We sell and service farm machinery, and growers of snap peas and other trellised crops ask us for something to spray alleys too narrow for a tractor. We want an unmanned, battery-driven ground robot that follows a satellite-guided route and blows mist into the crop on both sides.

1. It drives along alleys 750 mm wide, under support wires 1,600 mm above the ground.
2. It carries 200 kg (200 L) of spray liquid. Wettable powders must stay in suspension, and a full load must drain without power within 15 minutes.
3. It delivers at least 4 L/min in all and reaches 5 m to each side. Each side is aimed separately and remotely, through 250° around and from 30° below level to straight up.
4. It sprays at 0.5 m/s and travels at 1 m/s on the flat. Fully loaded, it climbs a 20% ramp and turns round on a headland 2 m wide.
5. The alleys are soft after rain, so the average load per wheel stays below 80 kg when full.
6. Our chargers are 48 V. It sprays at row speed for two hours on a charge, with a mean draw of no more than 850 W. One person swaps the energy store by hand, in pieces under 10 kg.
7. An emergency stop can be reached from the front and from the rear, 550 to 1,000 mm above the ground. Either one stops every motor, and the robot then holds on the ramp.
8. It works outdoors in rain, mud and crop chemicals, and is washed with a hose.
9. We need 40 a year. Our workshop does sheet metal, welding and turning. We can support one dedicated mould and no press tools, and two fitters assemble every robot.

---

## What a full load asks of the wheels

I aim at 200 kg for the empty robot. It may come out nearer 212 kg, so I size the drives for 412 kg, or 4,040 N.

- **Wheel load:** four wheels would average 103 kg. Six average 69 kg, so it gets six.
- **20% climb:** with rolling resistance at 0.10, (0.20 + 0.10) × 4,040 N × 0.152 m / 2 = 92 N m a side.
- **Pivot turn:** the end axles scrub sideways. At a friction of 0.6 and 333 mm between axles, this takes about 141 N m a side, plus 31 N m for rolling: 172 N m for a few seconds.

The pivot turn sizes the drive train; the climb sizes the motor's continuous rating.

## Fitting it into the alley

| Choice | Taken | Rejected, and why |
|---|---|---|
| Steering | Skid | Steered wheels: a 304 × 100 mm wheel turned 30° takes 239 mm of width. Two leave about 270 mm of the alley for the hull, and the robot can't pivot |
| Drive | One motor a side, chains to three axles | Six hub motors: when one wheel carries most of its side, its motor alone must give up to 172 N m |
| Springing | None | Sprung axles need moving chain runs and width beside the hull |
| Mist | Fan with spinning disc | Pressure nozzles: small orifices that powders can block |
| Hose and cables to the spray heads | Through hollow joints | Outside loops catch foliage |

The tyres stand 680 mm over their outer faces. The tank sits above the hull and widens over the tyres. Its outer volume is about 221 L; 2.2 m² of 6 mm wall takes 13 L, which leaves some 208 L. The batteries sit low at the front, opposite the spray rack at the rear.

## A hull that is also the chain guard

Each side of the hull is a closed steel case, 76 mm wide and 196 mm high, that carries the axles and encloses the chains. A 4 mm belly joins the cases. Its front turns up as a skid, so the approach angle is about 16° with the tyres 8 mm flat. A 20% ramp is 11.3°.

A 30:1 gear motor and a 12:18 chain stage drive one end axle on each side, and two 1:1 chains link the other two. The chains run in two lanes 30 mm apart. At the 250 N m peak the drive chain pulls 250 / 0.0457 = 5.5 kN, a quarter of a 10B-1 chain's 22 kN breaking load.

The 25 mm axles are C45. In a skid turn, a wheel at twice its average load bends the axle at the hub's keyway with 1,347 N × (36 + 0.6 × 152) mm = 171 N m. That is about 140 MPa on the slotted section, under yield. But the axle turns under this load, and the keyway's notch nearly doubles the stress, to about 250 MPa, which is all that C45 bears endlessly. The axle's life must be worked out before release, and its diameter raised if that is too short.

## Two aimed mist cannons

Each cannon has a pan joint, a cranked arm and a tilt joint. All four joints share one design: a hollow spindle in two 25 × 42 × 9 bearings, a 54:18 gear pair and a self-locking worm motor. The worm holds the aim without current, and a slip clutch protects the teeth. A fixed lug and a buffered pin limit travel just past the software's range.

| Axis | Needs | Has |
|---|---|---|
| Traction, each side | 92 N m climbing, 172 N m pivoting | 86 × 1.5 × 0.98 = 126 N m rated, 250 peak |
| Pan and tilt | Tilt: 3 kg × 9.81 × 0.05 m = 1.5 N m, plus seal drag | 1.8 × 3 × 0.95 = 5.1 N m; clutch slips at 9 |
| Disc | 0.04 kg/s × (58.6 m/s)² = 137 W | 170 W motor |

The 70 mm disc turns at up to 16,000 rpm, 1 mm beyond the mouth, so its drops don't wet the nozzle. Its rim can cut a hand there, so an open guard must keep fingers off it; the guard lengthens the cannon, and whether it drips has to be tested. If half of the fan's 172 W at row setting reaches the air, the 141 mm mouth gives a jet of about 21 m/s, and some 3.6 m/s remains at 5 m. The throw needs a field test.

## From tank to disc

Liquid runs through a three-way valve and a filter to two peristaltic pumps of 2.4 L/min each. Only the hose touches the liquid in the pump, which suits powders. A paddle near the tank's floor is there to keep them suspended. The valve also opens a drain spout of 16 mm bore. At a mean 2.7 m/s and a discharge factor of 0.6, it passes 0.33 L/s and empties the tank in about 10 minutes.

## Making forty a year

| Pieces | Material | Process | What it asks of the shape |
|---|---|---|---|
| Hull, decks, rack, hood | S235, 1.5 to 6 mm | Laser, brake, welding, powder coat | Flat blanks, few folds; a sheet that alone holds a thread is at least as thick as the screw |
| Tank | HDPE, 6 mm | Rotational moulding, the one mould | 10 mm edge radii; openings cut afterwards |
| Arms, barrels, nozzles, fans | PA12 | Nylon powder printing | Walls of a few millimetres; bosses, vanes and ducts in one piece |
| Axles, wheel hubs | C45 | Turning, keyways cut | Round, with shoulders |
| Rim halves | DC01, 2 mm | Spinning | One profile, used twice per wheel |
| Spindles | Stainless 303 | Turning | Seats cut in one chucking |
| Bearing carriers, pod ends | Aluminium 6061 | Turning | Seals on round spigots |
| Joint gears, pinions | C45 | Hobbing, keyways cut | H7 bores; hubs slimmer than the tooth roots |
| Mast posts | Stainless 304 tube | Sawing, drilling | Straight lengths |

Motors, chains, sprockets, bearings, pumps, valves, batteries, motor drivers and the navigation controller are bought.

## Power, stops and wiring

Two 48 V packs of 960 Wh weigh 7.1 kg each and lift out of docks. Both stop buttons are in series with the main contactor's coil. When it opens, the spring brakes hold 5 × 30 × 1.5 = 225 N m a side, against 61 N m on the ramp. A chopper takes braking current that the packs can't.

The harness runs inside the hull, through the tail plate and up into the rack. Each cannon's supply lead passes through the pan spindle to a board in the arm's hub, and a second lead runs from there through the tilt spindle. The hose passes through both. All have free length to take the twist.

## Assembly and service

The hull is welded and coated, then axles, idlers, motors and chains go in from above and from the sides. The front deck and the rear deck with its tank close it. Wheels, rack, cannons, mast and batteries follow.

The link chains are tensioned from outside. Hatches in the belly reach the drive-chain adjusters and the agitator, so the tank stays on. Removing the tank with its deck opens the rear three fifths of the hull; the left drive chain and the front axles lie under the front deck.

## Check against the brief

| Need | Verdict |
|---|---|
| 750 mm alley | Fits with cannons to the rear: 682 mm over the level gauge, 34 mm free a side. Whether the satellite steering keeps within that, yaw included, has to be tested; if not, the robot needs a row sensor. Too tight with both level and panned 45° outward: 744 mm, 3 mm a side. Missed with both level and square to the row: 816 mm over the discs. To keep the tank's 34 mm, each barrel, guard included, must reach at least (816 − 682) / 2 = 67 mm less far out. That takes mainly a shorter barrel, which may cost throw; pan axes 67 mm nearer the middle would leave the fans' inlets only 6 mm apart. Panned about 18°, the arms' caps still reach 697 mm, 26 mm free a side |
| 1,600 mm wires | Met: 1,453 mm |
| 200 L | Met: about 208 L |
| Powders in suspension | To be tested |
| Drain in 15 min | About 10 min by estimate; to be tested |
| 4 L/min | Met: 4.8 |
| 5 m reach | To be tested |
| Aim | Met for each cannon: 290° around, 40° below level to past vertical. A nozzle turned inward can meet the other cannon's nozzle, inlet or arm; the controller keeps them apart |
| Speeds | Met: 1.2 m/s |
| Loaded 20% ramp | Met: 92 of 126 N m |
| 2 m headland | Room to be checked with the bumpers: without them the robot sweeps a 1.8 m circle, which leaves 100 mm behind the cannons. A front bumper 240 mm deep and 680 mm wide would sweep 2 × √((640 + 240)² + 340²) mm = 1.89 m. Torque to be tested on soft ground: an estimated 172 of 250 N m peak |
| 80 kg per wheel | Met: 69 kg on average |
| Two hours, 850 W | To be tested: 845 W and 0.9 × 1,920 / 845 = 2.04 h, but only with the discs slowed to about 8,000 rpm, where the two take 2 × 0.04 kg/s × (29.3 m/s)² / 0.8 = 86 W of the 90 W allowed, if their motors are 80% efficient. Missed with the discs at 16,000 rpm and full flow: 845 − 90 + 2 × 137 / 0.8, or about 1,100 W and 1.6 h. The controller therefore holds them at about 8,000 rpm in the row; whether the mist is then fine enough has to be tested. New packs have only 2% to spare, so ageing calls for larger ones, still under 10 kg |
| 48 V packs under 10 kg | Met: 48 V, 7.1 kg each |
| Stops | Heights met: about 700 mm at the front, 610 mm at the rear. Every motor loses its power, but how long fans and discs run on has to be measured; if a hand can reach them first, they need braking |
| Rain and washing | To be tested |
| Tooling | Met: one mould, no press tools; the rims are spun over a turned former. Printing, moulding, hobbing and keyways lie outside the workshop's trades and need suppliers |
| Two fitters | To be tested |

Weak spots remain. With no springs, a crest can load one axle far above the average, at worst with 412 / 2 = 206 kg a wheel; axles, rims and tyres must be checked for that before release. The chain cases clear the ground by only 54 mm with the tyres flattened; if they drag in a soft alley, their floors must rise. At full power the packs last 50 minutes. There is no obstacle sensor, so people must be kept out of the alleys. Someone may still walk in, so a pressure-sensitive bumper round each end must open the contactor's circuit and give by the stopping distance, which has to be measured: about 1.2² / (2 × 0.6 × 9.81) + 1.2 × 0.1 = 0.24 m from top speed, if the brakes grip after 0.1 s. Down the 20% ramp it is 0.38 m, as the robot gathers speed until the brakes grip, so the controller must hold it to 0.8 m/s there, which takes 0.22 m. The rear has room for only 100 mm, so the controller holds both ends to 0.5 m/s when the robot backs or swings round, which takes 0.07 m on the flat, and to 0.3 m/s when it backs down the ramp, which takes as much. The model that follows has none of the changes asked for here and above; the bumpers, the disc guards, the cannons' shorter reach and the checks of axles, rims and tyres hold up its release.

design.py (build123d, millimetres) builds the pieces and their assembly, and ends with product, the parts list, where each made piece names the folder of its shop programs. Its other words: bodies: what moves as one, the first standing still; joins: how the copies of a body hold; joints: a tree, each at 0 in the pose drawn; stops: copies that meet at the end of a range; couples: gears, screws, belts and cables; rolls: how it runs on the floor; cables: drawn only; order: each copy with the way it comes from, and how far; show: about six seconds of the product at work; along: threaded on before the wire is fixed; carries: the load of its use; yearly: how many are made in a year; spec: the ratings, loads, sizes and flows of such a product; drives: what moves each axis; tools: tool points with their payload; tolerances: datums, sizes and fits that matter, by piece. Part 1 of 5:

FILE: design.py
"""Six-wheeled narrow-row spraying robot with a 200 L tank and two pan-and-tilt mist cannons.

x is to the robot's right, y forward, z up; the middle axle is at y = 0. The left drive train and the left arm are the right ones turned half round z.
"""

import functools
import math

from build123d import *


# ---------------------------------------------------------------- wheels and chain drive
TYRE_R, TYRE_W, HALF_TRACK = 152, 100, 290  # tyre 4.10/3.50-6
TREAD_DEPTH, TREAD_NOTCHES, BEAD_GRIP = 2.5, 30, 2.2
RIM_T, RIM_SEAT_R, RIM_EDGE_R, RIM_HALF_W = 2, 76, 86, 37  # 6 inch bead seat
RIM_DISC_R, RIM_LAND_Z, VALVE_R, VALVE_HOLE_D, WHEEL_PCD = 48, 10, 64.5, 9, 70
CHAIN_PITCH, ROLLER_D, CHAIN_H, CHAIN_INNER, CHAIN_OUTER, CHAIN_PIN_D, CHAIN_PIN_L = 15.875, 10.16, 14.7, 9.7, 17, 5.08, 19.6  # ISO 606 10B-1
AXLE_PITCH = 333  # a little under 21 links, so that a new chain can be joined
MOTOR_CENTRES = 166  # from the driven end axle, for a chain of 36 links
MOTOR_TEETH, AXLE_TEETH, IDLER_TEETH = 12, 18, 17
SPROCKET_L, TOOTH_W, SPROCKET_HUB_D = 60, 9, 40
CHAIN_X = (162, 192)  # two lanes; a joining link, 4.1 over the pins, clears wall and neighbour by 2 whichever way it faces
AXLE_D, SLIP, SEAT_TIGHT, COLLAR_D = 25, 0.02, 0.01, 30  # seats for 6205 bearings and 8 x 7 keys
AXLE_BEARING, AXLE_SEAL = (25, 52, 15), (30, 52, 7)
HOUSING_FLANGE_D, HOUSING_FLANGE_T, HOUSING_D, HOUSING_L = 96, 10, 62, 32
BORE_RING, BORE_RING_GROOVE = (47.5, 53.5, 0.8), 0.9  # spiral retaining ring
HOUSING_PILOT_D, HOUSING_BORE, HOUSING_PCD, HOUSING_SHOULDER = 50, 44, 78, 7
HUB_X, HUB_END_X, HUB_D, HUB_FLANGE_D, HUB_FLANGE_T = 252, 306, 42, 90, 10
KEY_W, KEY_H, KEY_DEPTH, SPROCKET_KEY_L, HUB_KEY_L, MOTOR_KEY_L = 8, 7, 4, 56, 50, 36  # DIN 6885 A; their flanks bear 81, 92 and 108 MPa in a loaded pivot turn
MOTOR_HUB_X, MOTOR_HUB_L, MOTOR_OPENING, MOTOR_TRAVEL = 134, 40, 74, 12
END_WASHER_D, END_WASHER_T, END_THREAD_L = 33, 4, 19
IDLER_Z, IDLER_DROP, IDLER_TRAVEL = 166, 3, 30  # the setting for a new chain; the slot takes up 1% of wear
IDLER_BEARING, IDLER_RING, IDLER_RING_GROOVE = (16, 40, 18.3), (15.2, 21, 1), 1.1  # with a DIN 471 ring
STUD_FOOT_D, STUD_FOOT_T, STUD_NECK_D, STUD_THREAD_L, TONGUE_D, TONGUE_W, TONGUE_H = 44, 6, 24, 19, 22, 16, 2.5
IDLER_PLATE, IDLER_PLATE_END, OIL_PORT_D, OIL_PORT_Z = (32, 70), 27, 20, 118
GEARBOX, GEARBOX_AXIS, MOTOR_SQUARE, MOTOR_TAIL = 100, 76, 80, 276  # right-angle gear motor
MOTOR_FLANGE, MOTOR_HOLES, MOTOR_WASHER = (150, 120, 12), (124, 100), (6.4, 12, 1.6)
JACK_LUG, JACK_GAP, JACK_OUT, JACK_SCREW_L = (20, 44), 3, 8, 16

# ---------------------------------------------------------------- frame
CASE_T, WALL_T, SHEET_T, THIN_T = 6, 4, 3, 1.5  # a sheet that alone holds a thread is as thick as the screw
EDGE_BREAK = 0.3  # cut edges that a hand meets are chamfered so far, or tumbled, before coating; they are drawn square
TUB_X, CASE_X, CASE_Y, CASE_Z0, DECK_Z = 140, 216, 538, 62, 258
BELLY_Z, NOSE_Y, BULKHEAD_Y = 84, 640, 398
SKID_H, NOSE_Z0 = 20, 100  # the belly turns up at 45 degrees; the approach angle is 16 degrees with the tyres 8 flat
FLOOR_Z, DECK_TOP, FRONT_TOP = BELLY_Z + WALL_T, DECK_Z + SHEET_T, DECK_Z + WALL_T
DECK_SKIRT_Z, DECK_SCREW_Z, DECK_PLAY, DECK_SEAM_Y = 230, 241, 2, 168  # shims fill the play at each screw
DECK_SCREW_Y, FRONT_SCREW_Y = (-505, -200, -135, 135), (200, 505)  # between the tyres
DECK_TOOLING_HOLES = [(s * 140, y) for s in (1, -1) for y in (-390, 50)]  # hold the deck while its edges are broken; the tank's mat covers them
HATCH_Y, HATCH, HATCH_LAP, HATCH_SCREW_X, HATCH_SCREW_PITCH = -395, (190, 220), (18, 10), 104, 100
MOTOR_HATCH_AT, MOTOR_HATCH, MOTOR_HATCH_LAP, MOTOR_HATCH_HOLES = (83, -173), (90, 166), (8, 16), (70, 182)
COVER_W, COVER_H, COVER_Z, COVER_SCREW_PITCH = 72, 122, 123, 102  # lids on the chain cases' rear ends
COVER_X = (TUB_X + CASE_X) / 2
RACK_BOLTS = [(s * x, z) for s in (1, -1) for x in (100, 166) for z in (206, 242)]
GROMMET_D, GROMMET_BORE, DRAIN_D = 44, 36, 7
HARNESS_X, HARNESS_Z, RISER_Y = -105, 150, -684  # where the harness leaves the tub and enters the rack
CLIP_Y, CLIP_Z, CLIP_D, CLIP_T, CLIP_TAB = (-250, 70), 226, 29, 2, 23  # P-clips on the left wall

# ---------------------------------------------------------------- tank
MAT_T, TANK_WALL, TANK_EDGE_R = 3, 6, 10
TANK_Z0, KEEL_X = DECK_TOP + MAT_T, 206
TANK_TOP, CREASE_Z, STEP_Z = 752, 606, 532
TANK_SECTION = [(KEEL_X, TANK_Z0), (254, 310), (334, 341), (340, CREASE_Z), (304, TANK_TOP)]
TANK_PROFILE = [(-527, TANK_Z0), (122, TANK_Z0), (327, CREASE_Z), (306, TANK_TOP), (-364, TANK_TOP), (-368, STEP_Z), (-532, STEP_Z)]
LID_Y, LID_D, LID_H, LID_TOP_T, LID_PITCH = -45, 204, 28, 6, 4
NECK_D, NECK_BORE, NECK_HOLE_D, NECK_FLANGE_D, NECK_FLANGE_T, NECK_H = 180, 150, 164, 196, 5, 27
LID_SEAT_D, LID_RELIEF, NECK_LAND, VENT_D, VENT_BORE = 182, 8, 3, 12, 7
GAUGE_Y, GAUGE_W, GAUGE_T, GAUGE_Z0, GAUGE_Z1 = -292, 14, 2, 364, 680
GAUGE_TICK_PITCH = 20  # about 10 L
PLUG_GRIP = 0.6  # a soft spigot is so much larger than its hole
TANK_BOSSES = [(s * 172, y) for s in (1, -1) for y in (-480, -200, 80)]
TANK_WASHER = (8.4, 23, 4)  # DIN 6340
BOSS_D, BOSS_FLANGE_D, OUTLET_AT, LEVEL_AT = 24, 40, (98, -432), (-60, 40)
STIR_Y, STIR_HOLE_D, STIR_BORE, STIR_RING_D, STIR_RING_T, STIR_PCD = -325, 132, 120, 172, 16, 150
STIR_FLANGE_T, STIR_SPIGOT_L, STIR_SHAFT_D, STIR_MOTOR_PCD = 15, 18, 12, 62
SEAL_SEAT, SEAL_HEAD = (26, 8), (24, 13)  # diameters and fitted lengths of a mechanical seal
LEAK_ROOM_D, LEAK_ROOM_H, STIR_PILOT_L, WEEP_D, SLINGER_D = 48, 13, 3, 8, 30
PADDLE_D, PADDLE_H, O_RING_CORD = 114, 24, 3.5
VALVE_AT, FILTER_X, PLUMBING_Y, VALVE_SCREW_PITCH, FILTER_SCREW_PITCH = (OUTLET_AT[0], 150), -30, -580, 44, 66
HOSE_BORE, SUCTION_D, PUMP_HOSE_D, DELIVERY_D = 13, 18, 14, 6
TANK_HOSE_D, TANK_BARB_D, TANK_BORE, SPOUT_X, SPOUT_L = 25, 20, 16, 30, 48  # a full tank drains in 10 minutes
BARB_D, PUMP_BARB_D, HOSE_GRIP, HOSE_END_L = 14, 11, 0.4, 16
OUTLET_BARB, VALVE_BARBS, FILTER_BARB, TEE_BARBS, PUMP_BARB, CHECK_VALVE_L = 32, (30, 42), 40, (36, 30), 24, 42  # how far they reach

# ---------------------------------------------------------------- rack
PAN_X, PAN_Y, PAD_Z, PAD_X0, PAD_X1 = 182, -636, 592, 100, 262
TAIL_Y = -CASE_Y - CASE_T
RACK_FRONT_Y = TAIL_Y - WALL_T
RACK_BACK_Y = 2 * PAN_Y - RACK_FRONT_Y
RACK_DEPTH = RACK_FRONT_Y - RACK_BACK_Y
RACK_X, SHELF_Z, NOTCH_Z, RACK_FOOT_Z = 189, 358, 546, 190
RACK_WING = [(RACK_X, 488, 10), (248, 533, 10), (PAD_X1, PAD_Z), (PAD_X0, PAD_Z), (PAD_X0, NOTCH_Z, 3)]
RACK_WINDOW = [(152, 573, 4), (228, 573, 4), (220, 541, 4), (194, 520, 4), (152, 545, 4)]
UPRIGHT_SLOT, CROSS_SLOT, CROSS_SLOT_Z = (136, 477, 31, 96), (188, 23), (398, 516)
PAD_HOLE_D, BASE_PCD, PAD_SKIRT_Z, CLINCH_HOLE_D = 129, 148, 550, 8.7
LEDGE_W, LEDGE_Z, GRILLE_X, GRILLE_HOLE_D, GRILLE_PITCH, GRILLE_SCREW_X = 18, 540, 98, 6, 11, 84
PUMP_X, CHEEK_TOP, GUSSET_X = 143, 503, 186
PUMP_Z, PUMP_HEAD_D, PUMP_HEAD_L, PUMP_MOTOR_D, PUMP_MOTOR_L, PUMP_RING_D = 452, 102, 57, 56, 104, 78
PUMP_PORTS, PUMP_SCREWS = [(-30, -32), (30, -32)], [(s * 57, v) for s in (1, -1) for v in (-26, 26)]
TEE_Y, TEE_Z, TEE_D = -592, 398, 20

# ---------------------------------------------------------------- aiming joint: the same for pan and tilt; z runs from the driven face into the housing
SPINDLE_D, SPINDLE_BORE, SPINDLE_L, SPINDLE_PILOT_D, SPINDLE_PILOT_L = 25, 17, 54, 30, 3
SPINDLE_FLANGE_D, SPINDLE_FLANGE_T, SPINDLE_PCD = 66, 5, 56
JOINT_BEARING, JOINT_SEAL, JOINT_SEAL_Z, JOINT_BEARING_Z, BORE_TIGHT = (25, 42, 9), (30, 42, 7), 6, (13, 27), 0.02  # the outer rings are pressed, the inner ones slide on
JOINT_SPACER_D, CARRIER_LAND_D, JOINT_SHIM = 36, 37.5, (25, 35, 0.5)  # the DIN 988 shim is chosen to leave 0.1 of end play
CARRIER_D, CARRIER_FLANGE_D, CARRIER_Z0, CARRIER_Z1, POST_PCD = 48, 106, 30, 36, 96
MODULE, GEAR_TEETH, PINION_TEETH, BACKLASH = 1, 54, 18, 0.08
GEAR_Z0, GEAR_Z1, GEAR_HUB_D, PINION_HUB_D, PINION_Z0, PINION_SCREW_Z = 43, 51, 32, 15, 36.5, 39.5
GEAR_KEY, GEAR_KEY_Z, GEAR_KEY_DEPTH = (4, 4, 12), 43.5, 2.5  # DIN 6885 A
PINION_KEY, PINION_KEY_Z, PINION_KEY_DEPTH = (2, 2, 12), 44.5, 1.2  # DIN 6885 A; 100 MPa when the clutch slips
PLATE_Z, POST_D, POST_BORE, POST_SPIGOT_D, POST_SPIGOT_L = 55, 9, 4.3, 6, 2.5
WORM_X, WORM_BOX, WORM_NOSE, WORM_CAN_D, WORM_CAN_L, WORM_CAN_Z, WORM_SHAFT_D, WORM_PILOT_D = 25, (32, 46, 25), 13, 28, 38, 72.5, 8, 12
GEAR_HUB_Z = CARRIER_Z1 + JOINT_SHIM[2]
JOINT_SPACER_L = JOINT_BEARING_Z[1] - JOINT_BEARING_Z[0] - JOINT_BEARING[2]
GEAR_CENTRES = MODULE * (GEAR_TEETH + PINION_TEETH) / 2
PINION_AT = (WORM_X, math.sqrt(GEAR_CENTRES**2 - WORM_X**2))
WORM_SCREWS = [(WORM_X + s * 9, PINION_AT[1] + y) for s in (1, -1) for y in (-26, 7)]
STOP_R, STOP_PIN_D, GLUE_PLAY, BUFFER_D, STOP_MARGIN = 20, 6, 0.1, 9, 15  # the margin is in degrees
CARRIER_RING, CARRIER_RING_Z, CARRIER_RING_GROOVE = (45, 2), 23, 2.65  # O-ring
READER_ANGLE, READER_SCREWS, READER_LEAD_R, READER_GROMMET = 225, [(33, -7), (33, 7)], 40, (14, 8, 1)
PAN_RANGE, TILT_RANGE, TILT_MIDDLE, TILT_POSE = 290, 200, 60, -27  # elevations from level, mouth to the rear

# ---------------------------------------------------------------- gimbal; the arm's origin is on the pan axis, under its hub
BASE_D, BASE_H, BASE_NECK_D, BASE_NECK_H, BASE_RECESS = 160, 20, 116, 26, 3
ARM_Z = PAD_Z + BASE_RECESS + CARRIER_Z0
ARM_D, ARM_WALL, HUB_SKIRT, HUB_FLOOR, HUB_H = 122, 3.5, 5, 10, 50
TILT_Z, DRUM_X0, DRUM_X1, CAP_L, CAP_BEVEL = 230, 74, 145, 12, 10
LEG_FOOT_X, LEG_T, LEG_W, LEG_R, LEG_LEAN, LEG_X, KNEE_Z = 23, 48, 80, 9, 0.82, 116, 122  # the lean is run over rise
TILT_FACE_X, BARREL_X, ARM_PRINT_TILT = 64, -24, 8  # the arm leans back in the printer, to fit its room
PLATE_CHORD_X, PLATE_T, PLATE_SCREWS = 39, 2, [(x, y) for x in (-22, 22) for y in (-23, 23)]
GASKET_T, GASKET_SQUEEZE, FOAM_T, FOAM_SQUEEZE = 2, 0.4, 4, 1.3
CAP_SCREW_R, CAP_SCREW_ANGLES, CAP_FOOT_SCREWS = 57, (-12, 52, 128, 192), [(-33, KNEE_Z + 9), (33, KNEE_Z + 9)]
PAN_COVER_D, PAN_COVER_LIP_D, PAN_COVER_L, PAN_COVER_T, PAN_GROMMET = 127, 137, 61, 2.5, (26, 18, 1.5)
HUB_HOLE_D, LEG_TIE_Z = 20, 70
PAN_LINES = {"supply": (2.2, 4.2, 7), "hose": (2.8, -4.4, DELIVERY_D), "pan motor": (-5, 3.2, 3.5), "pan encoder": (-5.3, -2.8, 3)}  # where each passes the hub's floor, and its diameter
DRUM_RING_L, DRUM_CHANNEL_PCD, DRUM_CHANNEL_D, DUMMY_HEAD = 26, 118, 8, (5.5, 2.4)
BOARD_T, CANNON_BOARD_D, CANNON_BOARD_HOLE, CANNON_BOARD_LIFT, HUB_MOUTH_X = 1.6, 108, 22, 35, 35
HUB_PLATE_Z = HUB_H + FOAM_T - FOAM_SQUEEZE
CANNON_BOARD_Z = HUB_PLATE_Z - CANNON_BOARD_LIFT - BOARD_T
CANNON_PLUGS = {"supply": (-9, -43), "barrel": (11, -43), "pan motor": (-44, 13), "pan encoder": (-44, -11), "tilt motor": (28, 8), "tilt encoder": (28, -8)}

# ---------------------------------------------------------------- barrel; z runs to the mouth from the tilt axis, x to the arm
BARREL_R, BARREL_WALL, BAND_R, BAND_L = 82, 2.5, 85, 7
INLET_Z, COLLAR_Z, JOINT_Z, MOUTH_Z, MOUTH_R = -112, -80, 112, 221, 70.5
LUG_PCD, LUG_D, LUG_L, REGISTER_L = 171, 8, 11, 5
BOSS_FACE_X, TRUNNION_D, TRUNNION_SKIRT = TILT_FACE_X - BARREL_X, 106, 8
NOZZLE_KNEE, NOZZLE_LIP = (83, 136), (75.5, 214)
PANELS, PANEL_W, PANEL_Z0, PANEL_Z1, PANEL_DEPTH, FINS, FIN_H = 12, 26, 141, 192, 1.5, 24, 6
TRUNNION_LUG, TRUNNION_LUG_ANGLE, TRUNNION_HEAD_X, TRUNNION_HEAD_ANGLE = (12, 8, 8), 120, 76, 50  # the angles run from the mouth
POD_R, POD_WALL, POD_Z, POD_END_Z, POD_FLANGE_T, VANES, VANE_T, VANE_L, STRUT_D, STRUT_LEAD_Y = 33, 3, -22, 124, 10, 6, 3, 56, 24, 4.5
NOSE_Z, NOSE_R, NOSE_BORE, NOSE_WALL, NOSE_SCREW_Z, NOSE_SCREW_ANGLES = 210, 25, 45, 8, 118, (80, 180, 280)
SPIGOT_Z, NOSE_RING, NOSE_RING_Z = 100, (57, 2), 110.5
FAN_FOOT_Z, MOUNT_FLOOR_T, MOUNT_BORE, MOUNT_PCD, MOUNT_RING_Z = -32, 4, 40, 57, -18
FAN_BLADES, FAN_R, FAN_Z, FAN_CHORD, FAN_PITCH = 11, 77.5, -75.5, 24, (57, 28)  # blade angles at root and tip
FAN_MOTOR_D, FAN_MOTOR_L, FAN_FOOT_PCD, FAN_BELL_PCD, FAN_LEAD_AT = 50, 32, 30, 24, (-14, 0)
FAN_HUB_D, FAN_HUB_L, FAN_FLOOR_T, SPINNER_L = 52, 23, 3, 16
GUARD_RINGS, GUARD_PITCH, GUARD_SPOKES = 6, 10, 8
ESC_X, ESC_SIZE, ESC_Z, ESC_SCREW_Y = -10, (16, 32, 50), SPIGOT_Z, 24
ATOMISER_D, ATOMISER_L, ATOMISER_SHAFT_D, ATOMISER_SCREW_Y = 28, 52, 5, 9.5
DISC_D, DISC_T, DISC_HUB_D, DISC_HUB_L, DISC_SCREW_Z, PIPE_D, PIPE_WALL, PIPE_X, PIPE_L = 70, 4, 18, 9, -4.5, 4, 0.5, 18.5, 134
DISC_Z = MOUTH_Z + 1  # the rim throws its drops into the free jet, clear of the nozzle
PIPE_Z = DISC_Z - 2 - PIPE_L

# ---------------------------------------------------------------- mast; z runs up the posts from their feet
MAST_X, MAST_Y, MAST_LEAN = 193, 320, 4.5
MAST_FOOT, MAST_FOOT_X = (80, 140), 176
SOCKET, SOCKET_L, SOCKET_BOLTS, SOCKET_HEAD_HOLE_D = (33.7, 2.9), 120, (35, 100), 11  # tubes are (diameter, wall)
LOWER_POST, LOWER_Z0, LOWER_Z1 = (26.9, 2), 5, 845
UPPER_POST, UPPER_Z0, UPPER_Z1 = (22, 1.5), 753, 1042
COLLAR_BOLT_Z, MAST_COLLAR_D, MAST_COLLAR_L = 837, 33, 22
TIE_BAR, TIE_Z, CROSSBAR, CROSSBAR_Z, CROSSBAR_X = (16, 1.5), 1026, (28, 2), 1058, 260
CLAMP_X, CLAMP_W, CLAMP_WALL, CLAMP_SCREW_Z = (-168, -31, 168), 20, 4, 1039
BRACKET_X, BRACKET_D, BRACKET_W, ANTENNA_Y, ANTENNA_SEAT_Z, ANTENNA_SEAT_H = 243, 50, 32, 78, 22, 26
ANTENNA_D, ANTENNA_H, ANTENNA_FOOT, ANTENNA_SCREW_PCD, AERIAL_D, AERIAL_L = 36, 115, 56, 44, 17, 80

# ---------------------------------------------------------------- electrics
BATTERY, BATTERY_X, BATTERY_Y, BATTERY_ROD_Y, BATTERY_LEAD_Z = (130, 192, 300), 70, 515, 475, 140
TRAY_H, TRAY_SCREW_PITCH, GUIDE_H, GUIDE_PLAY, GUIDE_FLARE = 14, 140, 125, 0.5, (14, 30)
FUSE_AT, FUSE_SIZE, FUSE_SLOT = (40, 215), (160, 36, 45), (130, 22)  # on the front deck
CONTACTOR_AT, CONTACTOR_SIZE = (-62, 290), (50, 50, 58)
JUNCTION_AT, JUNCTION_SIZE = (45, 290), (90, 64, 45)
DRIVER_AT, DRIVER_SIZE = (72, 190), (96, 90, 40)
CHOPPER_AT, CHOPPER_SIZE = (0, 356), (150, 44, 22)
EAR_L, EAR_T = 12, 3  # mounting ears of the bought boxes
HOOD_X, HOOD_Y, HOOD_W, HOOD_H, HOOD_FOOT, HOOD_SCREW_Y = 110, 326, 136, 100, 22, 45
CABLE_SLOT, CABLE_SLOT_Y = (170, 24), 280
POWER_BOARD, POWER_BOARD_Y, POWER_BOARD_LIFT = (170, 80), 346, 10
POWER_BOARD_SCREWS = [(x, y) for x in (-80, 0, 80) for y in (-22, 35)]
POWER_PLUGS = {"left pump": (-66, -33), "right pump": (-48, -33), "agitator": (-30, -33), "bus": (-12, -33), "supply": (14, -33), "coil": (32, -33), "level": (48, -33), "can": (64, -33), "front stop": (26, 33), "rear stop": (37, 33), "navigation": (52, 33)}
NAV_AT, NAV_SIZE, NAV_LEAD_AT, GLAND_AT = (0, -30), (110, 66, 32), (30, -30), (26, 53)  # on the hood
STOP_BOX, STOP_SCREWS, STOP_FLOOR_T = (54, 60, 48), [(-19, -22), (19, 22)], 5
FRONT_STOP_AT, FRONT_STOP_Z, STOP_BRACKET_BOLTS = (22, 78), 360, (-22, -52)  # on the right mast post, with its button 700 over the ground
REAR_STOP_AT = (-313, 610)  # on the rack's left wing, with its button to the rear
CANNON_SOCKET_AT, CANNON_SOCKET_D, CANNON_SOCKET_ENDS = (45, -700), 20, (-16, 35)  # on the shelf

# ---------------------------------------------------------------- sizes that follow
OUTER_BEARING_X = CASE_X + HOUSING_SHOULDER
SPROCKET_X = sum(CHAIN_X) / 2
AXLE_SPACER_L = OUTER_BEARING_X - SPROCKET_X - SPROCKET_L / 2
INNER_BEARING_X = SPROCKET_X - SPROCKET_L / 2 - AXLE_SPACER_L - AXLE_BEARING[2]
AXLE_X0, AXLE_X1 = INNER_BEARING_X + 0.5, HUB_END_X - 0.5
HUB_KEY_X, MOTOR_KEY_X = (HUB_X + HUB_END_X) / 2, MOTOR_HUB_X + MOTOR_HUB_L / 2
pitch_r = lambda teeth: CHAIN_PITCH / 2 / math.sin(math.pi / teeth)
tooth_up = lambda teeth: 90 + 180 / teeth
MOTOR_Y = MOTOR_CENTRES - AXLE_PITCH
AXLE_Y, JACK_Y = (-AXLE_PITCH, 0, AXLE_PITCH), MOTOR_Y - MOTOR_FLANGE[0] / 2
SOCKET_SHIFT = (SOCKET[0] - LOWER_POST[0]) / 2 - SOCKET[1]  # the post lies against the socket's rear wall
IDLER_Y, SKID_Y = AXLE_PITCH / 2, NOSE_Y - SHEET_T - SKID_H
LINK_LANES = CHAIN_X[::-1]  # from the driven axle to the middle one, and from there on
STUD_SHOULDERS = [CASE_X - CASE_T - x - IDLER_BEARING[2] / 2 for x in LINK_LANES]
PADDLE_Z, WEEP_Z = STIR_SPIGOT_L + SEAL_HEAD[1], STIR_PILOT_L + WEEP_D / 2 - STIR_FLANGE_T
BORE_R = BARREL_R - BARREL_WALL
CLEAR = {3: 3.4, 4: 4.5, 5: 5.5, 6: 6.6, 8: 9, 10: 11, 12: 13.5}  # ISO 273 clearance holes
PITCH = {3: 0.5, 4: 0.7, 5: 0.8, 6: 1, 8: 1.25, 10: 1.5, 12: 1.75}
CORE = {3: 2.5, 4: 3.3, 5: 4.2, 6: 5, 8: 6.8, 10: 8.5, 12: 10.2}  # tap drills
TAPPING_PILOT, TAPPING_CLEAR, TAPPING_HEAD = 2.3, 3.2, 6.2  # for the 2.9 mm screws in nylon
FAR = 2000
FRONT = Plane((0, 0, 0), x_dir=(1, 0, 0), z_dir=(0, -1, 0))  # sketch in x and z, extrude to the rear
SIDE = Plane.YZ  # sketch in y and z, extrude to the right


# ================================================================ sketch helpers
def polar(r, angle):
    return r * math.cos(math.radians(angle)), r * math.sin(math.radians(angle))


def bolt_circle(d, count, start=0, at=(0, 0)):
    return [(at[0] + x, at[1] + y) for x, y in (polar(d / 2, start + 360 * k / count) for k in range(count))]


def corners(size, at=(0, 0)):
    return [(at[0] + s * size[0] / 2, at[1] + t * size[1] / 2) for s in (1, -1) for t in (1, -1)]


def both_sides(half):
    """A right half, from the bottom up, and its mirror image."""
    return [*half, *[(-p[0], *p[1:]) for p in reversed(half) if p[0]]]


def outline(points, plane=Plane.XY):
    """A closed outline; a third number rounds that corner."""
    turning = sum(a[0] * b[1] - a[1] * b[0] for a, b in zip(points, [*points[1:], points[0]]))
    with BuildSketch(plane) as sketch:
        Polygon(*[p[:2] for p in (points if turning > 0 else points[::-1])], align=None)
        for u, v, r in (p for p in points if len(p) == 3):
            fillet(sketch.vertices().sort_by_distance((u, v, 0))[0], r)
    return sketch.sketch


def section(points):
    """The half section (radius, z) of a turned piece."""
    return outline(points, Plane.XZ)


def folded(line, thickness, radius, plane):
    """The section of bent sheet along its middle line, with one inside radius."""
    line, sides = [Vector(*p) for p in line], ([], [])
    ways = [(b - a).normalized() for a, b in zip(line, line[1:])]
    for p, a, b in zip(line, [ways[0], *ways], [*ways, ways[-1]]):
        left, turn = Vector(-a.Y - b.Y, a.X + b.X) / (1 + a.dot(b)), a.cross(b).Z
        for side, sign in zip(sides, (1, -1)):
            q = p + left * (sign * thickness / 2)
            side.append((q.X, q.Y, radius + thickness * (sign * turn < 0)) if abs(turn) > 1e-6 else (q.X, q.Y))
    return outline(sides[0] + sides[1][::-1], plane)


def discs(spots, d, plane=Plane.XY):
    with BuildSketch(plane) as sketch:
        with Locations(*spots):
            Circle(d / 2)
    return sketch.sketch


def pads(spots, size, r=0, plane=Plane.XY):
    with BuildSketch(plane) as sketch:
        with Locations(*spots):
            if r >= min(size[:2]) / 2:
                SlotOverall(max(size[:2]), min(size[:2]), rotation=90 * (size[1] > size[0]))
            elif r:
                RectangleRounded(*size[:2], r)
            else:
                Rectangle(*size[:2])
    return sketch.sketch


def hexagon(across_flats, z=0):
    return outline(bolt_circle(across_flats / math.cos(math.radians(30)), 6), Plane.XY.offset(z))


O = [(0, 0)]
up = lambda z: Pos(0, 0, z)


def boss(spots, d, start, end, plane=Plane.XY):
    extrude(discs(spots, d, plane.offset(start)), end - start)


def bore(spots, d, start=-FAR, end=FAR, plane=Plane.XY):
    extrude(discs(spots, d, plane.offset(start)), end - start, mode=Mode.SUBTRACT)


def block(spots, size, r, start, end, plane=Plane.XY):
    extrude(pads(spots, size, r, plane.offset(start)), end - start)


def pocket(spots, size, r, start=-FAR, end=FAR, plane=Plane.XY):
    extrude(pads(spots, size, r, plane.offset(start)), end - start, mode=Mode.SUBTRACT)


def blind_thread(spots, d, start, depth, plane=Plane.XY):
    """A tapped hole, drilled three pitches deeper; a negative depth runs against the plane's normal."""
    bore(spots, d, start, start + depth, plane)
    bore(spots, CORE[d], start, start + depth + math.copysign(3 * PITCH[d], depth), plane)


def involute(teeth, z):
    """A spur gear's outline, 20 degrees, with a tooth on +x."""
    r = MODULE * teeth / 2
    base, root, tip = r * math.cos(math.radians(20)), r - 1.25 * MODULE, r + MODULE
    roll = lambda q: math.tan(a := math.acos(min(base / q, 1))) - a
    half = lambda q: math.degrees((math.pi * MODULE - BACKLASH) / (4 * r) + roll(r) - roll(q))
    low, step = max(base, root), 360 / teeth
    with BuildSketch(Plane.XY.offset(z)) as sketch:
        with BuildLine():
            for a in (k * step for k in range(teeth)):
                for s in (-1, 1):
                    ThreePointArc(*[polar(q, a + s * half(q)) for q in (low, (low + tip) / 2, tip)])
                    if root < low:
                        Line(polar(root, a + s * half(low)), polar(low, a + s * half(low)))
                ThreePointArc(*[polar(tip, a + s * half(tip)) for s in (-1, 0, 1)])
                ThreePointArc(polar(root, a + half(low)), polar(root, a + step / 2), polar(root, a + step - half(low)))
        make_face()
    return sketch.sketch


def teardrop(inset, x):
    """The outline of the arm's drum and upper leg, seen from the side."""
    r, foot = ARM_D / 2 - inset, Vector(LEG_W / 2 + 1 - inset, KNEE_Z + inset - TILT_Z)
    touch = polar(r, math.degrees(math.atan2(foot.Y, foot.X) + math.acos(r / foot.length)))
    with BuildSketch(SIDE.offset(x)) as sketch:
        with BuildLine():
            Polyline((-touch[0], TILT_Z + touch[1]), (-foot.X, KNEE_Z + inset), (foot.X, KNEE_Z + inset), (touch[0], TILT_Z + touch[1]))
            ThreePointArc((touch[0], TILT_Z + touch[1]), (0, TILT_Z + r), (-touch[0], TILT_Z + touch[1]))
        make_face()
        fillet(sketch.vertices().sort_by(Axis.Y)[:2], max(LEG_R - inset, 3))
    return sketch.sketch


def chorded(d, chord, z=0):
    """A disc that is cut off at x = chord."""
    with BuildSketch(Plane.XY.offset(z)) as sketch:
        Circle(d / 2)
        with Locations((chord + d / 2, 0)):
            Rectangle(d, d, mode=Mode.SUBTRACT)
        fillet([v for v in sketch.vertices() if abs(v.X - chord) < 0.01], 2)
    return sketch.sketch


ears = lambda size, at=(0, 0): [(at[0] + s * (size[0] + EAR_L) / 2, at[1]) for s in (1, -1)]
half_turn = lambda spots: [(s * x, s * y) for s in (1, -1) for x, y in spots]
HOUSING_SCREWS = bolt_circle(HOUSING_PCD, 4, 45)
AXLE_SPOTS = [(y, TYRE_R) for y in AXLE_Y]
WALL_SCREWS = [(y + u, TYRE_R + v) for y in AXLE_Y for u, v in HOUSING_SCREWS]
COVER_SCREWS = [(0, s * COVER_SCREW_PITCH / 2) for s in (1, -1)]
VALVE_SCREWS = half_turn([(VALVE_SCREW_PITCH / 2, VALVE_SCREW_PITCH / 2)])
FILTER_SCREWS = [(s * FILTER_SCREW_PITCH / 2, 20) for s in (1, -1)]
HATCH_SCREWS = [(s * HATCH_SCREW_X, HATCH_Y + k * HATCH_SCREW_PITCH) for s in (1, -1) for k in (-1, 0, 1)]
MOTOR_HATCH_SCREWS = corners(MOTOR_HATCH_HOLES, MOTOR_HATCH_AT)
WHEEL_BOLTS, RIM_BOLTS, BASE_SCREWS = bolt_circle(WHEEL_PCD, 4, 45), bolt_circle(WHEEL_PCD, 4), bolt_circle(BASE_PCD, 4, 45)
BOX_SCREWS = [*ears(CONTACTOR_SIZE, CONTACTOR_AT), *ears(JUNCTION_SIZE, JUNCTION_AT), *ears(CHOPPER_SIZE, CHOPPER_AT), *half_turn(ears(DRIVER_SIZE, DRIVER_AT))]
TRAY_SCREWS = [(s * BATTERY_X, BATTERY_Y + t * TRAY_SCREW_PITCH / 2) for s in (1, -1) for t in (1, -1)]
HOOD_SCREWS = corners((2 * HOOD_X + HOOD_FOOT + 4, 2 * HOOD_SCREW_Y), (0, HOOD_Y))
GRILLE_SCREWS = corners((2 * GRILLE_SCREW_X, RACK_DEPTH - LEDGE_W))
SPINDLE_SCREWS, POSTS = bolt_circle(SPINDLE_PCD, 6, 30), bolt_circle(POST_PCD, 4)
CAP_DRUM_SCREWS = [(y, TILT_Z + z) for y, z in (polar(CAP_SCREW_R, a) for a in CAP_SCREW_ANGLES)]
CAP_SCREWS = CAP_DRUM_SCREWS + CAP_FOOT_SCREWS
LUGS, NOSE_SCREWS = bolt_circle(LUG_PCD, 4), [SIDE.rotated((0, 0, a)).shift_origin((0, 0, NOSE_SCREW_Z)) for a in NOSE_SCREW_ANGLES]
ESC_SCREWS, ATOMISER_SCREWS = [(ESC_X, s * ESC_SCREW_Y) for s in (1, -1)], [(0, s * ATOMISER_SCREW_Y) for s in (1, -1)]
FAN_FOOT_SCREWS, FAN_BELL_SCREWS, MOUNT_SCREWS = bolt_circle(FAN_FOOT_PCD, 4, 45), bolt_circle(FAN_BELL_PCD, 4), bolt_circle(MOUNT_PCD, 3, 60)
ANTENNA_SCREWS = bolt_circle(ANTENNA_SCREW_PCD, 3, 90)


def tank_side(z):
    """The tank's half width at a height."""
    (x0, z0), (x1, z1) = next(pair for pair in zip(TANK_SECTION, TANK_SECTION[1:]) if pair[1][1] >= z)
    return x0 + (x1 - x0) * (z - z0) / (z1 - z0)


# ================================================================ frame
def make_outer_wall():
    """The outer wall and floor of a chain case."""
    x, z = CASE_X - CASE_T / 2, CASE_Z0 + CASE_T / 2
    with BuildPart() as wall:
        extrude(folded([(TUB_X + CASE_T, z), (x, z), (x, DECK_Z - SHEET_T)], CASE_T, CASE_T, FRONT), CASE_Y, both=True)
        bore(AXLE_SPOTS, HOUSING_PILOT_D, plane=SIDE)
        bore(WALL_SCREWS + [(y, DECK_SCREW_Z) for y in DECK_SCREW_Y + FRONT_SCREW_Y], 6, plane=SIDE)
        pocket([(s * IDLER_Y, IDLER_Z - IDLER_DROP + IDLER_TRAVEL / 2) for s in (1, -1)], (TONGUE_W + 0.6, TONGUE_D + IDLER_TRAVEL), 3, plane=SIDE)
        bore([(s * IDLER_Y, OIL_PORT_Z) for s in (1, -1)], OIL_PORT_D, plane=SIDE)  # to gauge and oil the chains' lower runs
        bore([(COVER_X, s * IDLER_Y) for s in (1, -1)], DRAIN_D, 0, TYRE_R)  # drains
    return wall.part


def make_inner_wall():
    with BuildPart() as wall:
        block([(0, (CASE_Z0 + DECK_Z) / 2)], (2 * CASE_Y, DECK_Z - CASE_Z0), 0, 0, CASE_T, SIDE)
        bore(AXLE_SPOTS, HOUSING_PILOT_D, plane=SIDE)
        bore(WALL_SCREWS + corners(MOTOR_HOLES, (MOTOR_Y, TYRE_R)), 6, plane=SIDE)
        bore([(-y, CLIP_Z - CLIP_TAB) for y in CLIP_Y], 4, plane=SIDE)
        pocket([(MOTOR_Y, TYRE_R)], (MOTOR_OPENING + MOTOR_TRAVEL, MOTOR_OPENING), MOTOR_OPENING, plane=SIDE)  # passes the motor's sprocket, and lets it slide to tension its chain
    return wall.part


def make_jack_lug():
    """Its screw sets the drive chain's tension, and holds the motor against the chain's pull; x = 0 is the wall."""
    with BuildPart() as lug:
        block([(-JACK_LUG[0] / 2, 0)], JACK_LUG, 0, 0, CASE_T)
        chamfer(lug.edges().filter_by(Axis.Z).group_by(Axis.X)[0], 4)
        bore([(-JACK_OUT, 0)], 6)
    return lug.part


def make_belly():
    """Its front end turns up as a skid."""
    lean = WALL_T / 2 / math.sqrt(2)
    line = [(-CASE_Y, WALL_T / 2), (SKID_Y + WALL_T / 2 - 2 * lean, WALL_T / 2), (SKID_Y + SKID_H - lean, SKID_H + lean)]
    with BuildPart() as belly:
        extrude(folded(line, WALL_T, WALL_T, SIDE), TUB_X, both=True)
        chamfer(belly.edges().filter_by(lambda e: abs(e.length - WALL_T) < 0.01).group_by(Axis.Y)[-1], SHEET_T + 2)
        pocket([(0, HATCH_Y)], HATCH, 12)  # the agitator and the suction hose are reached here
        pocket(half_turn([MOTOR_HATCH_AT]), MOTOR_HATCH, 12)  # a spanner reaches the motor's bolts and its jack screw here
        bore(BOX_SCREWS + TRAY_SCREWS + HATCH_SCREWS + half_turn(MOTOR_HATCH_SCREWS), 4)
        bore([(0, BATTERY_ROD_Y)], 6)
        bore([(0, y) for y in (-526, -240, 0, 386, 570)], DRAIN_D)  # drains
    return belly.part


def make_belly_hatch():
    with BuildPart() as hatch:
        block([(0, HATCH_Y)], [size + 2 * lap for size, lap in zip(HATCH, HATCH_LAP)], 8, 0, SHEET_T)
        bore(HATCH_SCREWS, CLEAR[4] + 0.5)
        bore([(0, STIR_Y - STIR_RING_D / 2)], DRAIN_D)  # under the agitator's weep hole
    return hatch.part


def make_motor_hatch():
    with BuildPart() as hatch:
        block([MOTOR_HATCH_AT], [size + 2 * lap for size, lap in zip(MOTOR_HATCH, MOTOR_HATCH_LAP)], 8, 0, SHEET_T)
        bore(MOTOR_HATCH_SCREWS, CLEAR[4] + 0.5)
    return hatch.part


def make_bulkhead():
    with BuildPart() as plate:
        block([(0, (FLOOR_Z + DECK_Z) / 2)], (2 * TUB_X, DECK_Z - FLOOR_Z), 0, 0, SHEET_T, FRONT)
        bore([(s * BATTERY_X, BATTERY_LEAD_Z) for s in (1, -1)], GROMMET_D, plane=FRONT)
    return plate.part


def make_nose():
    """Wraps the battery well, and closes the front of both chain cases."""
    x, y = TUB_X + SHEET_T / 2, CASE_Y + SHEET_T / 2
    with BuildPart() as nose:
        extrude(folded(both_sides([(CASE_X, y), (x, y), (x, NOSE_Y - SHEET_T / 2)]), SHEET_T, SHEET_T, Plane.XY.offset(CASE_Z0)), DECK_Z - CASE_Z0)
        rise = [(CASE_Y + 12, CASE_Z0), (SKID_Y - 20, BELLY_Z), (SKID_Y, BELLY_Z), (SKID_Y + NOSE_Z0 - BELLY_Z, NOSE_Z0)]
        extrude(outline([*rise, (FAR, NOSE_Z0), (FAR, 0)], SIDE), FAR, both=True, mode=Mode.SUBTRACT)
    return nose.part


def make_tail_plate():
    with BuildPart() as plate:
        extrude(outline(both_sides([(TUB_X, BELLY_Z, 4), (TUB_X, CASE_Z0), (CASE_X, CASE_Z0, 8), (CASE_X, DECK_Z, 4)]), FRONT), CASE_T)
        pocket([(s * COVER_X, COVER_Z) for s in (1, -1)], (52, 80), 8, plane=FRONT)  # to inspect and oil the chains
        bore([(s * COVER_X, COVER_Z + v) for s in (1, -1) for _, v in COVER_SCREWS], 6, plane=FRONT)
        bore(RACK_BOLTS, 6, plane=FRONT)
        bore([(HARNESS_X, HARNESS_Z)], GROMMET_D, plane=FRONT)
        bore([VALVE_AT], TANK_HOSE_D + 4, plane=FRONT)
        bore([(x + u, VALVE_AT[1] + v) for x, screws in ((VALVE_AT[0], VALVE_SCREWS), (FILTER_X, FILTER_SCREWS)) for u, v in screws], 5, plane=FRONT)
    return plate.part


def make_case_cover():
    with BuildPart() as cover:
        block(O, (COVER_W, COVER_H), 12, 0, SHEET_T)
        bore(COVER_SCREWS, CLEAR[6])
    return cover.part


def deck_sheet(thickness, y0, y1, screws):
    """Lies on the inner walls; its skirts drop freely over the chain cases."""
    x, z = CASE_X + DECK_PLAY + thickness / 2, DECK_Z + thickness / 2
    extrude(folded(both_sides([(x, DECK_SKIRT_Z), (x, z)]), thickness, thickness, FRONT.offset(-y1)), y1 - y0)
    bore([(y, DECK_SCREW_Z) for y in screws], CLEAR[6] + 1, plane=SIDE)


def make_deck():
    """Comes off with the tank, and opens the motors and chains."""
    with BuildPart() as deck:
        deck_sheet(SHEET_T, -CASE_Y, DECK_SEAM_Y - 1, DECK_SCREW_Y)
        bore([(0, STIR_Y)], STIR_RING_D + 12)
        bore([OUTLET_AT, LEVEL_AT], BOSS_FLANGE_D + 10)
        bore(TANK_BOSSES, CLEAR[8] + 3)  # the tank grows more than the deck
        bore(DECK_TOOLING_HOLES, CLEAR[6])
    return deck.part


def make_front_deck():
    """Carries fuse block, hood and mast."""
    with BuildPart() as deck:
        deck_sheet(WALL_T, DECK_SEAM_Y, CASE_Y, FRONT_SCREW_Y)
        pocket([(0, BULKHEAD_Y + SHEET_T + 100)], (2 * TUB_X, 200), 4)  # battery well
        pocket([(0, CABLE_SLOT_Y)], CABLE_SLOT, CABLE_SLOT[1] / 2)
        pocket([FUSE_AT], FUSE_SLOT, FUSE_SLOT[1] / 2)
        bore([(u, POWER_BOARD_Y + v) for u, v in POWER_BOARD_SCREWS], 3)
        bore(HOOD_SCREWS + ears(FUSE_SIZE, FUSE_AT), 4)
        bore([(s * MAST_X, MAST_Y) for s in (1, -1)], DRAIN_D)  # drain the mast sockets
    return deck.part


# ================================================================ axles and wheels
def make_bearing_housing():
    """H7 seat for a 6205 bearing; its pilot enters the case wall. Outboard it takes a retaining ring and a lip seal, and locates the axle; inboard the bearing floats."""
    pilot, flange, r, seat = HOUSING_PILOT_D / 2 - 0.05, HOUSING_FLANGE_D / 2, HOUSING_D / 2, AXLE_BEARING[1] / 2
    groove = HOUSING_SHOULDER + AXLE_BEARING[2]
    with BuildPart() as housing:
        revolve(section([(HOUSING_BORE / 2, -3.5), (pilot - 0.5, -3.5), (pilot, -3), (pilot, 0), (flange - 0.5, 0), (flange, 0.5), (flange, HOUSING_FLANGE_T - 0.5), (flange - 0.5, HOUSING_FLANGE_T), (r, HOUSING_FLANGE_T), (r, HOUSING_L - 1), (r - 1, HOUSING_L), (seat + 1, HOUSING_L), (seat, HOUSING_L - 1), (seat, HOUSING_SHOULDER), (HOUSING_BORE / 2, HOUSING_SHOULDER)]), Axis.Z)
        bore(O, BORE_RING[1], groove, groove + BORE_RING_GROOVE)
        bore(HOUSING_SCREWS, CLEAR[6] + 0.4)
    return housing.part


def make_axle():
    """z is the distance from the robot's middle; the keyways look along +x."""
    r, seat, collar = (AXLE_D - SLIP) / 2, (AXLE_D + SEAT_TIGHT) / 2, COLLAR_D / 2
    shoulder = OUTER_BEARING_X + AXLE_BEARING[2]
    with BuildPart() as axle:
        revolve(section([(0, AXLE_X0), (r - 1, AXLE_X0), (r, AXLE_X0 + 1), (r, OUTER_BEARING_X), (seat, OUTER_BEARING_X + 1), (seat, shoulder), (collar - 0.5, shoulder), (collar, shoulder + 1.5), (collar, HUB_X - 1.5), (collar - 0.5, HUB_X), (r, HUB_X), (r, AXLE_X1 - 1), (r - 1, AXLE_X1), (0, AXLE_X1)]), Axis.Z)
        blind_thread(O, 10, AXLE_X0, END_THREAD_L)
        blind_thread(O, 10, AXLE_X1, -END_THREAD_L)
        for x, length in ((SPROCKET_X, SPROCKET_KEY_L), (HUB_KEY_X, HUB_KEY_L)):
            pocket([(0, x)], (KEY_W, length), KEY_W / 2, AXLE_D / 2 - KEY_DEPTH, AXLE_D, SIDE)
    return axle.part


def bush(inner, outer, length, edge=0.5):
    """A turned ring with broken edges."""
    a, b = inner / 2, outer / 2
    with BuildPart() as ring:
        revolve(section([(a + edge, 0), (b - edge, 0), (b, edge), (b, length - edge), (b - edge, length), (a + edge, length), (a, length - edge), (a, edge)]), Axis.Z)
    return ring.part


def make_bearing_spacer():
    return bush(AXLE_D + 0.25, 32, AXLE_SPACER_L)


def keyway(width, top):
    pocket([(top / 2, 0)], (top, width), 0)


def make_end_washer():
    with BuildPart() as washer:
        boss(O, END_WASHER_D, 0, END_WASHER_T)
        bore(O, CLEAR[10])
    return washer.part


def make_wheel_hub():
    """z = 0 is the face that the rim lies on; the outer boss centres it."""
    z0, z1 = HUB_X - HALF_TRACK + RIM_T, HUB_END_X - HALF_TRACK + RIM_T
    a, r, flange = AXLE_D / 2, HUB_D / 2, HUB_FLANGE_D / 2
    with BuildPart() as hub:
        revolve(section([(a + 0.5, z0), (r - 1, z0), (r, z0 + 1), (r, -HUB_FLANGE_T, 3), (flange - 1, -HUB_FLANGE_T), (flange, 1 - HUB_FLANGE_T), (flange, -1), (flange - 1, 0), (r, 0), (r, z1 - 1), (r - 1, z1), (a + 0.5, z1), (a, z1 - 0.5), (a, z0 + 0.5)]), Axis.Z)
        keyway(KEY_W, a + 3.3)
        bore(WHEEL_BOLTS, 10)
        bore(RIM_BOLTS, 13)  # for the heads of the rim's own bolts
    return hub.part


RIM_LINE = [(HUB_D / 2 + 0.25, RIM_T / 2), (RIM_DISC_R, RIM_T / 2), (RIM_DISC_R + 7, RIM_LAND_Z), (RIM_SEAT_R - 1.5, RIM_LAND_Z + 1), (RIM_SEAT_R - 1, RIM_HALF_W), (RIM_EDGE_R, RIM_HALF_W + 2)]


def make_rim_half():
    """Two of these, back to back, hold the tyre; their own bolts keep them together when the wheel is off."""
    with BuildPart() as rim:
        revolve(folded(RIM_LINE, RIM_T, 3, Plane.XZ), Axis.Z)
        bore(WHEEL_BOLTS, CLEAR[10])
        bore(RIM_BOLTS, CLEAR[6])
        bore([(VALVE_R, 0)], VALVE_HOLE_D)
    return rim.part


def idler_stud(shoulder):
    """Carries an idler sprocket under a link chain's upper run. Its foot, z = 0, is clamped to the wall; its tongue runs in the slot, so that the bolt can't turn it."""
    foot, neck, tongue, r = STUD_FOOT_D / 2, STUD_NECK_D / 2, TONGUE_D / 2, (IDLER_BEARING[0] - SLIP) / 2
    seat_end = shoulder + IDLER_BEARING[2] + 0.2
    groove = [(x, seat_end + k * IDLER_RING_GROOVE) for x, k in ((r, 0), (IDLER_RING[0] / 2, 0), (IDLER_RING[0] / 2, 1), (r, 1))]
    with BuildPart() as stud:
        revolve(section([(0, -TONGUE_H), (tongue - 0.5, -TONGUE_H), (tongue, 0.5 - TONGUE_H), (tongue, 0), (foot - 0.5, 0), (foot, 0.5), (foot, STUD_FOOT_T - 1), (foot - 1, STUD_FOOT_T), (neck, STUD_FOOT_T, 1.5), (neck, shoulder - 1), (neck - 1, shoulder), (r, shoulder), *groove, (r, seat_end + 2.2), (r - 0.3, seat_end + 2.5), (0, seat_end + 2.5)]), Axis.Z)
        pocket([(s * TONGUE_W, 0) for s in (1, -1)], (TONGUE_W, TONGUE_D), 0, -TONGUE_H, 0)
        blind_thread(O, 12, -TONGUE_H, STUD_THREAD_L)
    return stud.part


def make_short_stud():
    return idler_stud(STUD_SHOULDERS[0])


def make_long_stud():
    return idler_stud(STUD_SHOULDERS[1])


def make_idler_plate():
    """Spreads the screw's grip and covers its slot; it is turned end for end in the upper half of the travel."""
    with BuildPart() as plate:
        block([(0, IDLER_PLATE[1] / 2 - IDLER_PLATE_END)], IDLER_PLATE, 6, 0, CASE_T)
        bore(O, CLEAR[12])
    return plate.part

# ================================================================ tank
@functools.cache
def tank_skin():
    with BuildPart() as skin:
        extrude(outline(both_sides(TANK_SECTION), FRONT), FAR, both=True)
        extrude(outline(TANK_PROFILE, SIDE), FAR, both=True, mode=Mode.INTERSECT)
        fillet(skin.edges(), TANK_EDGE_R)  # the edges are rounded for the mould
    return skin.part


def make_tank():
    with BuildPart() as tank:
        add(tank_skin())
        add(tank_skin().solid().offset_3d([], -TANK_WALL), mode=Mode.SUBTRACT)
        bore([(0, LID_Y)], NECK_HOLE_D, CREASE_Z, FAR)
        bore([(0, STIR_Y)], STIR_HOLE_D, 0, TANK_Z0 + 2 * TANK_WALL)
        bore([*TANK_BOSSES, OUTLET_AT, LEVEL_AT], BOSS_D, 0, TANK_Z0 + 2 * TANK_WALL)
    return tank.part


def make_tank_mat():
    y0, y1 = TANK_PROFILE[0][0] + 10, TANK_PROFILE[1][0] - 10
    with BuildPart() as mat:
        block([(0, (y0 + y1) / 2)], (2 * KEEL_X - 4, y1 - y0), 10, 0, MAT_T)
        bore([(0, STIR_Y)], STIR_RING_D + 12)
        bore([*TANK_BOSSES, OUTLET_AT, LEVEL_AT], BOSS_FLANGE_D + 6)
    return mat.part


def make_neck():
    """Spin-welded into the tank's top; thread M180 x 4, with a narrow bead for the gasket and a ledge for the strainer."""
    a, pilot, flange, r = NECK_BORE / 2, NECK_HOLE_D / 2 - 0.1, NECK_FLANGE_D / 2, NECK_D / 2
    with BuildPart() as neck:
        revolve(section([(a, -TANK_WALL), (pilot - 1, -TANK_WALL), (pilot, 1 - TANK_WALL), (pilot, 0), (flange, 0), (flange, NECK_FLANGE_T), (r - 3, NECK_FLANGE_T), (r - 3, NECK_FLANGE_T + 6), (r, NECK_FLANGE_T + 6), (r, NECK_H - 2.5), (r - 2.5, NECK_H), (r - 2.5 - NECK_LAND, NECK_H), (r - 4.5 - NECK_LAND, NECK_H - 2), (a + 4, NECK_H - 2), (a + 4, NECK_H - 6), (a, NECK_H - 6)]), Axis.Z)
    return neck.part


def make_lid():
    """z = 0 is the seat of its gasket."""
    r, a, rim = LID_D / 2, NECK_D / 2, LID_TOP_T - LID_H
    with BuildPart() as lid:
        revolve(section([(VENT_D / 2, 0), (LID_SEAT_D / 2, 0), (LID_SEAT_D / 2, -LID_RELIEF), (a, -LID_RELIEF), (a, rim), (r - 1, rim), (r, rim + 1), (r, LID_TOP_T, 5), (VENT_D / 2, LID_TOP_T)]), Axis.Z)  # the hole takes the breather
    return lid.part


def make_lid_gasket():
    """Soft closed-cell EPDM: 70 N press the neck's bead home, about 4 N m at the lid."""
    with BuildPart() as gasket:
        boss(O, LID_SEAT_D - 0.4, 0, FOAM_T)
        bore(O, NECK_BORE + 6)
    return gasket.part


def make_agitator_ring():
    """Spin-welded under the tank's floor, which is z = 0."""
    a, pilot, r = STIR_BORE / 2, STIR_HOLE_D / 2 - 0.1, STIR_RING_D / 2
    with BuildPart() as ring:
        revolve(section([(a + 1, -STIR_RING_T), (r - 1, -STIR_RING_T), (r, 1 - STIR_RING_T), (r, 0), (pilot, 0), (pilot, TANK_WALL - 1), (pilot - 1, TANK_WALL), (a, TANK_WALL), (a, 3 - STIR_RING_T)]), Axis.Z)
        bore(bolt_circle(STIR_PCD, 6), 6, -STIR_RING_T, 12 - STIR_RING_T)  # for M5 inserts
    return ring.part


def make_agitator_flange():
    """Plugs the ring with an O-ring, and holds the motor and the seal's seat. What passes the seal is flung off in the room below it, and shows at the weep hole."""
    r, plug, seat, room = STIR_RING_D / 2, STIR_BORE / 2 - 0.2, SEAL_SEAT[0] / 2, LEAK_ROOM_D / 2
    groove, shaft = STIR_BORE / 2 - 0.8 * O_RING_CORD, STIR_SHAFT_D / 2 + 2
    floor, roof = STIR_SPIGOT_L - SEAL_SEAT[1], LEAK_ROOM_H - STIR_FLANGE_T
    with BuildPart() as flange:
        revolve(section([(room + 0.5, -STIR_FLANGE_T), (r - 1, -STIR_FLANGE_T), (r, 1 - STIR_FLANGE_T), (r, 0), (plug, 0), (plug, 7), (groove, 7), (groove, 12), (plug, 12), (plug, STIR_SPIGOT_L - 2), (plug - 1, STIR_SPIGOT_L), (seat + 0.6, STIR_SPIGOT_L), (seat, STIR_SPIGOT_L - 1.5), (seat, floor), (shaft, floor), (shaft, roof), (room, roof), (room, 0.5 - STIR_FLANGE_T)]), Axis.Z)
        bore([(0, WEEP_Z)], WEEP_D, 0, r, FRONT)
        bore(bolt_circle(STIR_PCD, 6), CLEAR[5])
        blind_thread(bolt_circle(STIR_MOTOR_PCD, 4, 45), 5, -STIR_FLANGE_T, 13)
    return flange.part


def make_paddle():
    """Four blades at 45 degrees on a hub with a D bore."""
    with BuildPart() as paddle:
        boss(O, 28, 0, PADDLE_H + 4)
        for a in range(0, 360, 90):
            blade = Plane((0, 0, PADDLE_H / 2 + 2), z_dir=(*polar(1, a), 0), x_dir=(*polar(1, a + 90), 1))
            block(O, (PADDLE_H + 6, 4), 2, 8, PADDLE_D / 2, blade)
        extrude(chorded(STIR_SHAFT_D + 0.3, 5.1), PADDLE_H, mode=Mode.SUBTRACT)
        bore(O, CLEAR[5])
    return paddle.part


# ================================================================ rack
def make_rack_back():
    x, z, *upright = UPRIGHT_SLOT
    with BuildPart() as plate:
        extrude(outline(both_sides([(RACK_X, SHELF_Z - 4, 18), *RACK_WING]), FRONT), SHEET_T)
        for s in (1, -1):
            extrude(outline([(s * u, v, r) for u, v, r in RACK_WINDOW], FRONT), SHEET_T, mode=Mode.SUBTRACT)
        pocket([(x, z), (-x, z)], upright, 5, plane=FRONT)
        pocket([(0, v) for v in CROSS_SLOT_Z], CROSS_SLOT, 5, plane=FRONT)
    return plate.part


def make_rack_front():
    """The same wings as the back, and an apron that is bolted to the tail plate."""
    (x, z), half = REAR_STOP_AT, STOP_BOX[0] / 2
    with BuildPart() as plate:
        extrude(outline(both_sides([(CASE_X, RACK_FOOT_Z, 6), (CASE_X, SHELF_Z - 18, 10), (RACK_X, SHELF_Z + 6, 10), *RACK_WING]), FRONT), WALL_T)
        extrude(outline([(x - half, z - half, 6), (x + half, z - half), (20 - PAD_X1, NOTCH_Z), (20 - PAD_X1, PAD_Z), (x + half, z + half, 6), (x - half, z + half, 6)], FRONT), WALL_T)  # for the stop button
        bore([(x + u, z + v) for u, v in STOP_SCREWS], CLEAR[4], plane=FRONT)
        bore(RACK_BOLTS, CLEAR[6] + 0.4, plane=FRONT)
    return plate.part


def make_pad():
    """Origin on the pan axis, on the pad's top."""
    x = PAD_X0 - PAN_X + WALL_T / 2
    with BuildPart() as pad:
        extrude(folded([(x, PAD_SKIRT_Z - PAD_Z), (x, -WALL_T / 2), (PAD_X1 - PAN_X, -WALL_T / 2)], WALL_T, WALL_T, FRONT), RACK_DEPTH / 2, both=True)
        bore(O, PAD_HOLE_D)
        bore(BASE_SCREWS, CLINCH_HOLE_D)
    return pad.part
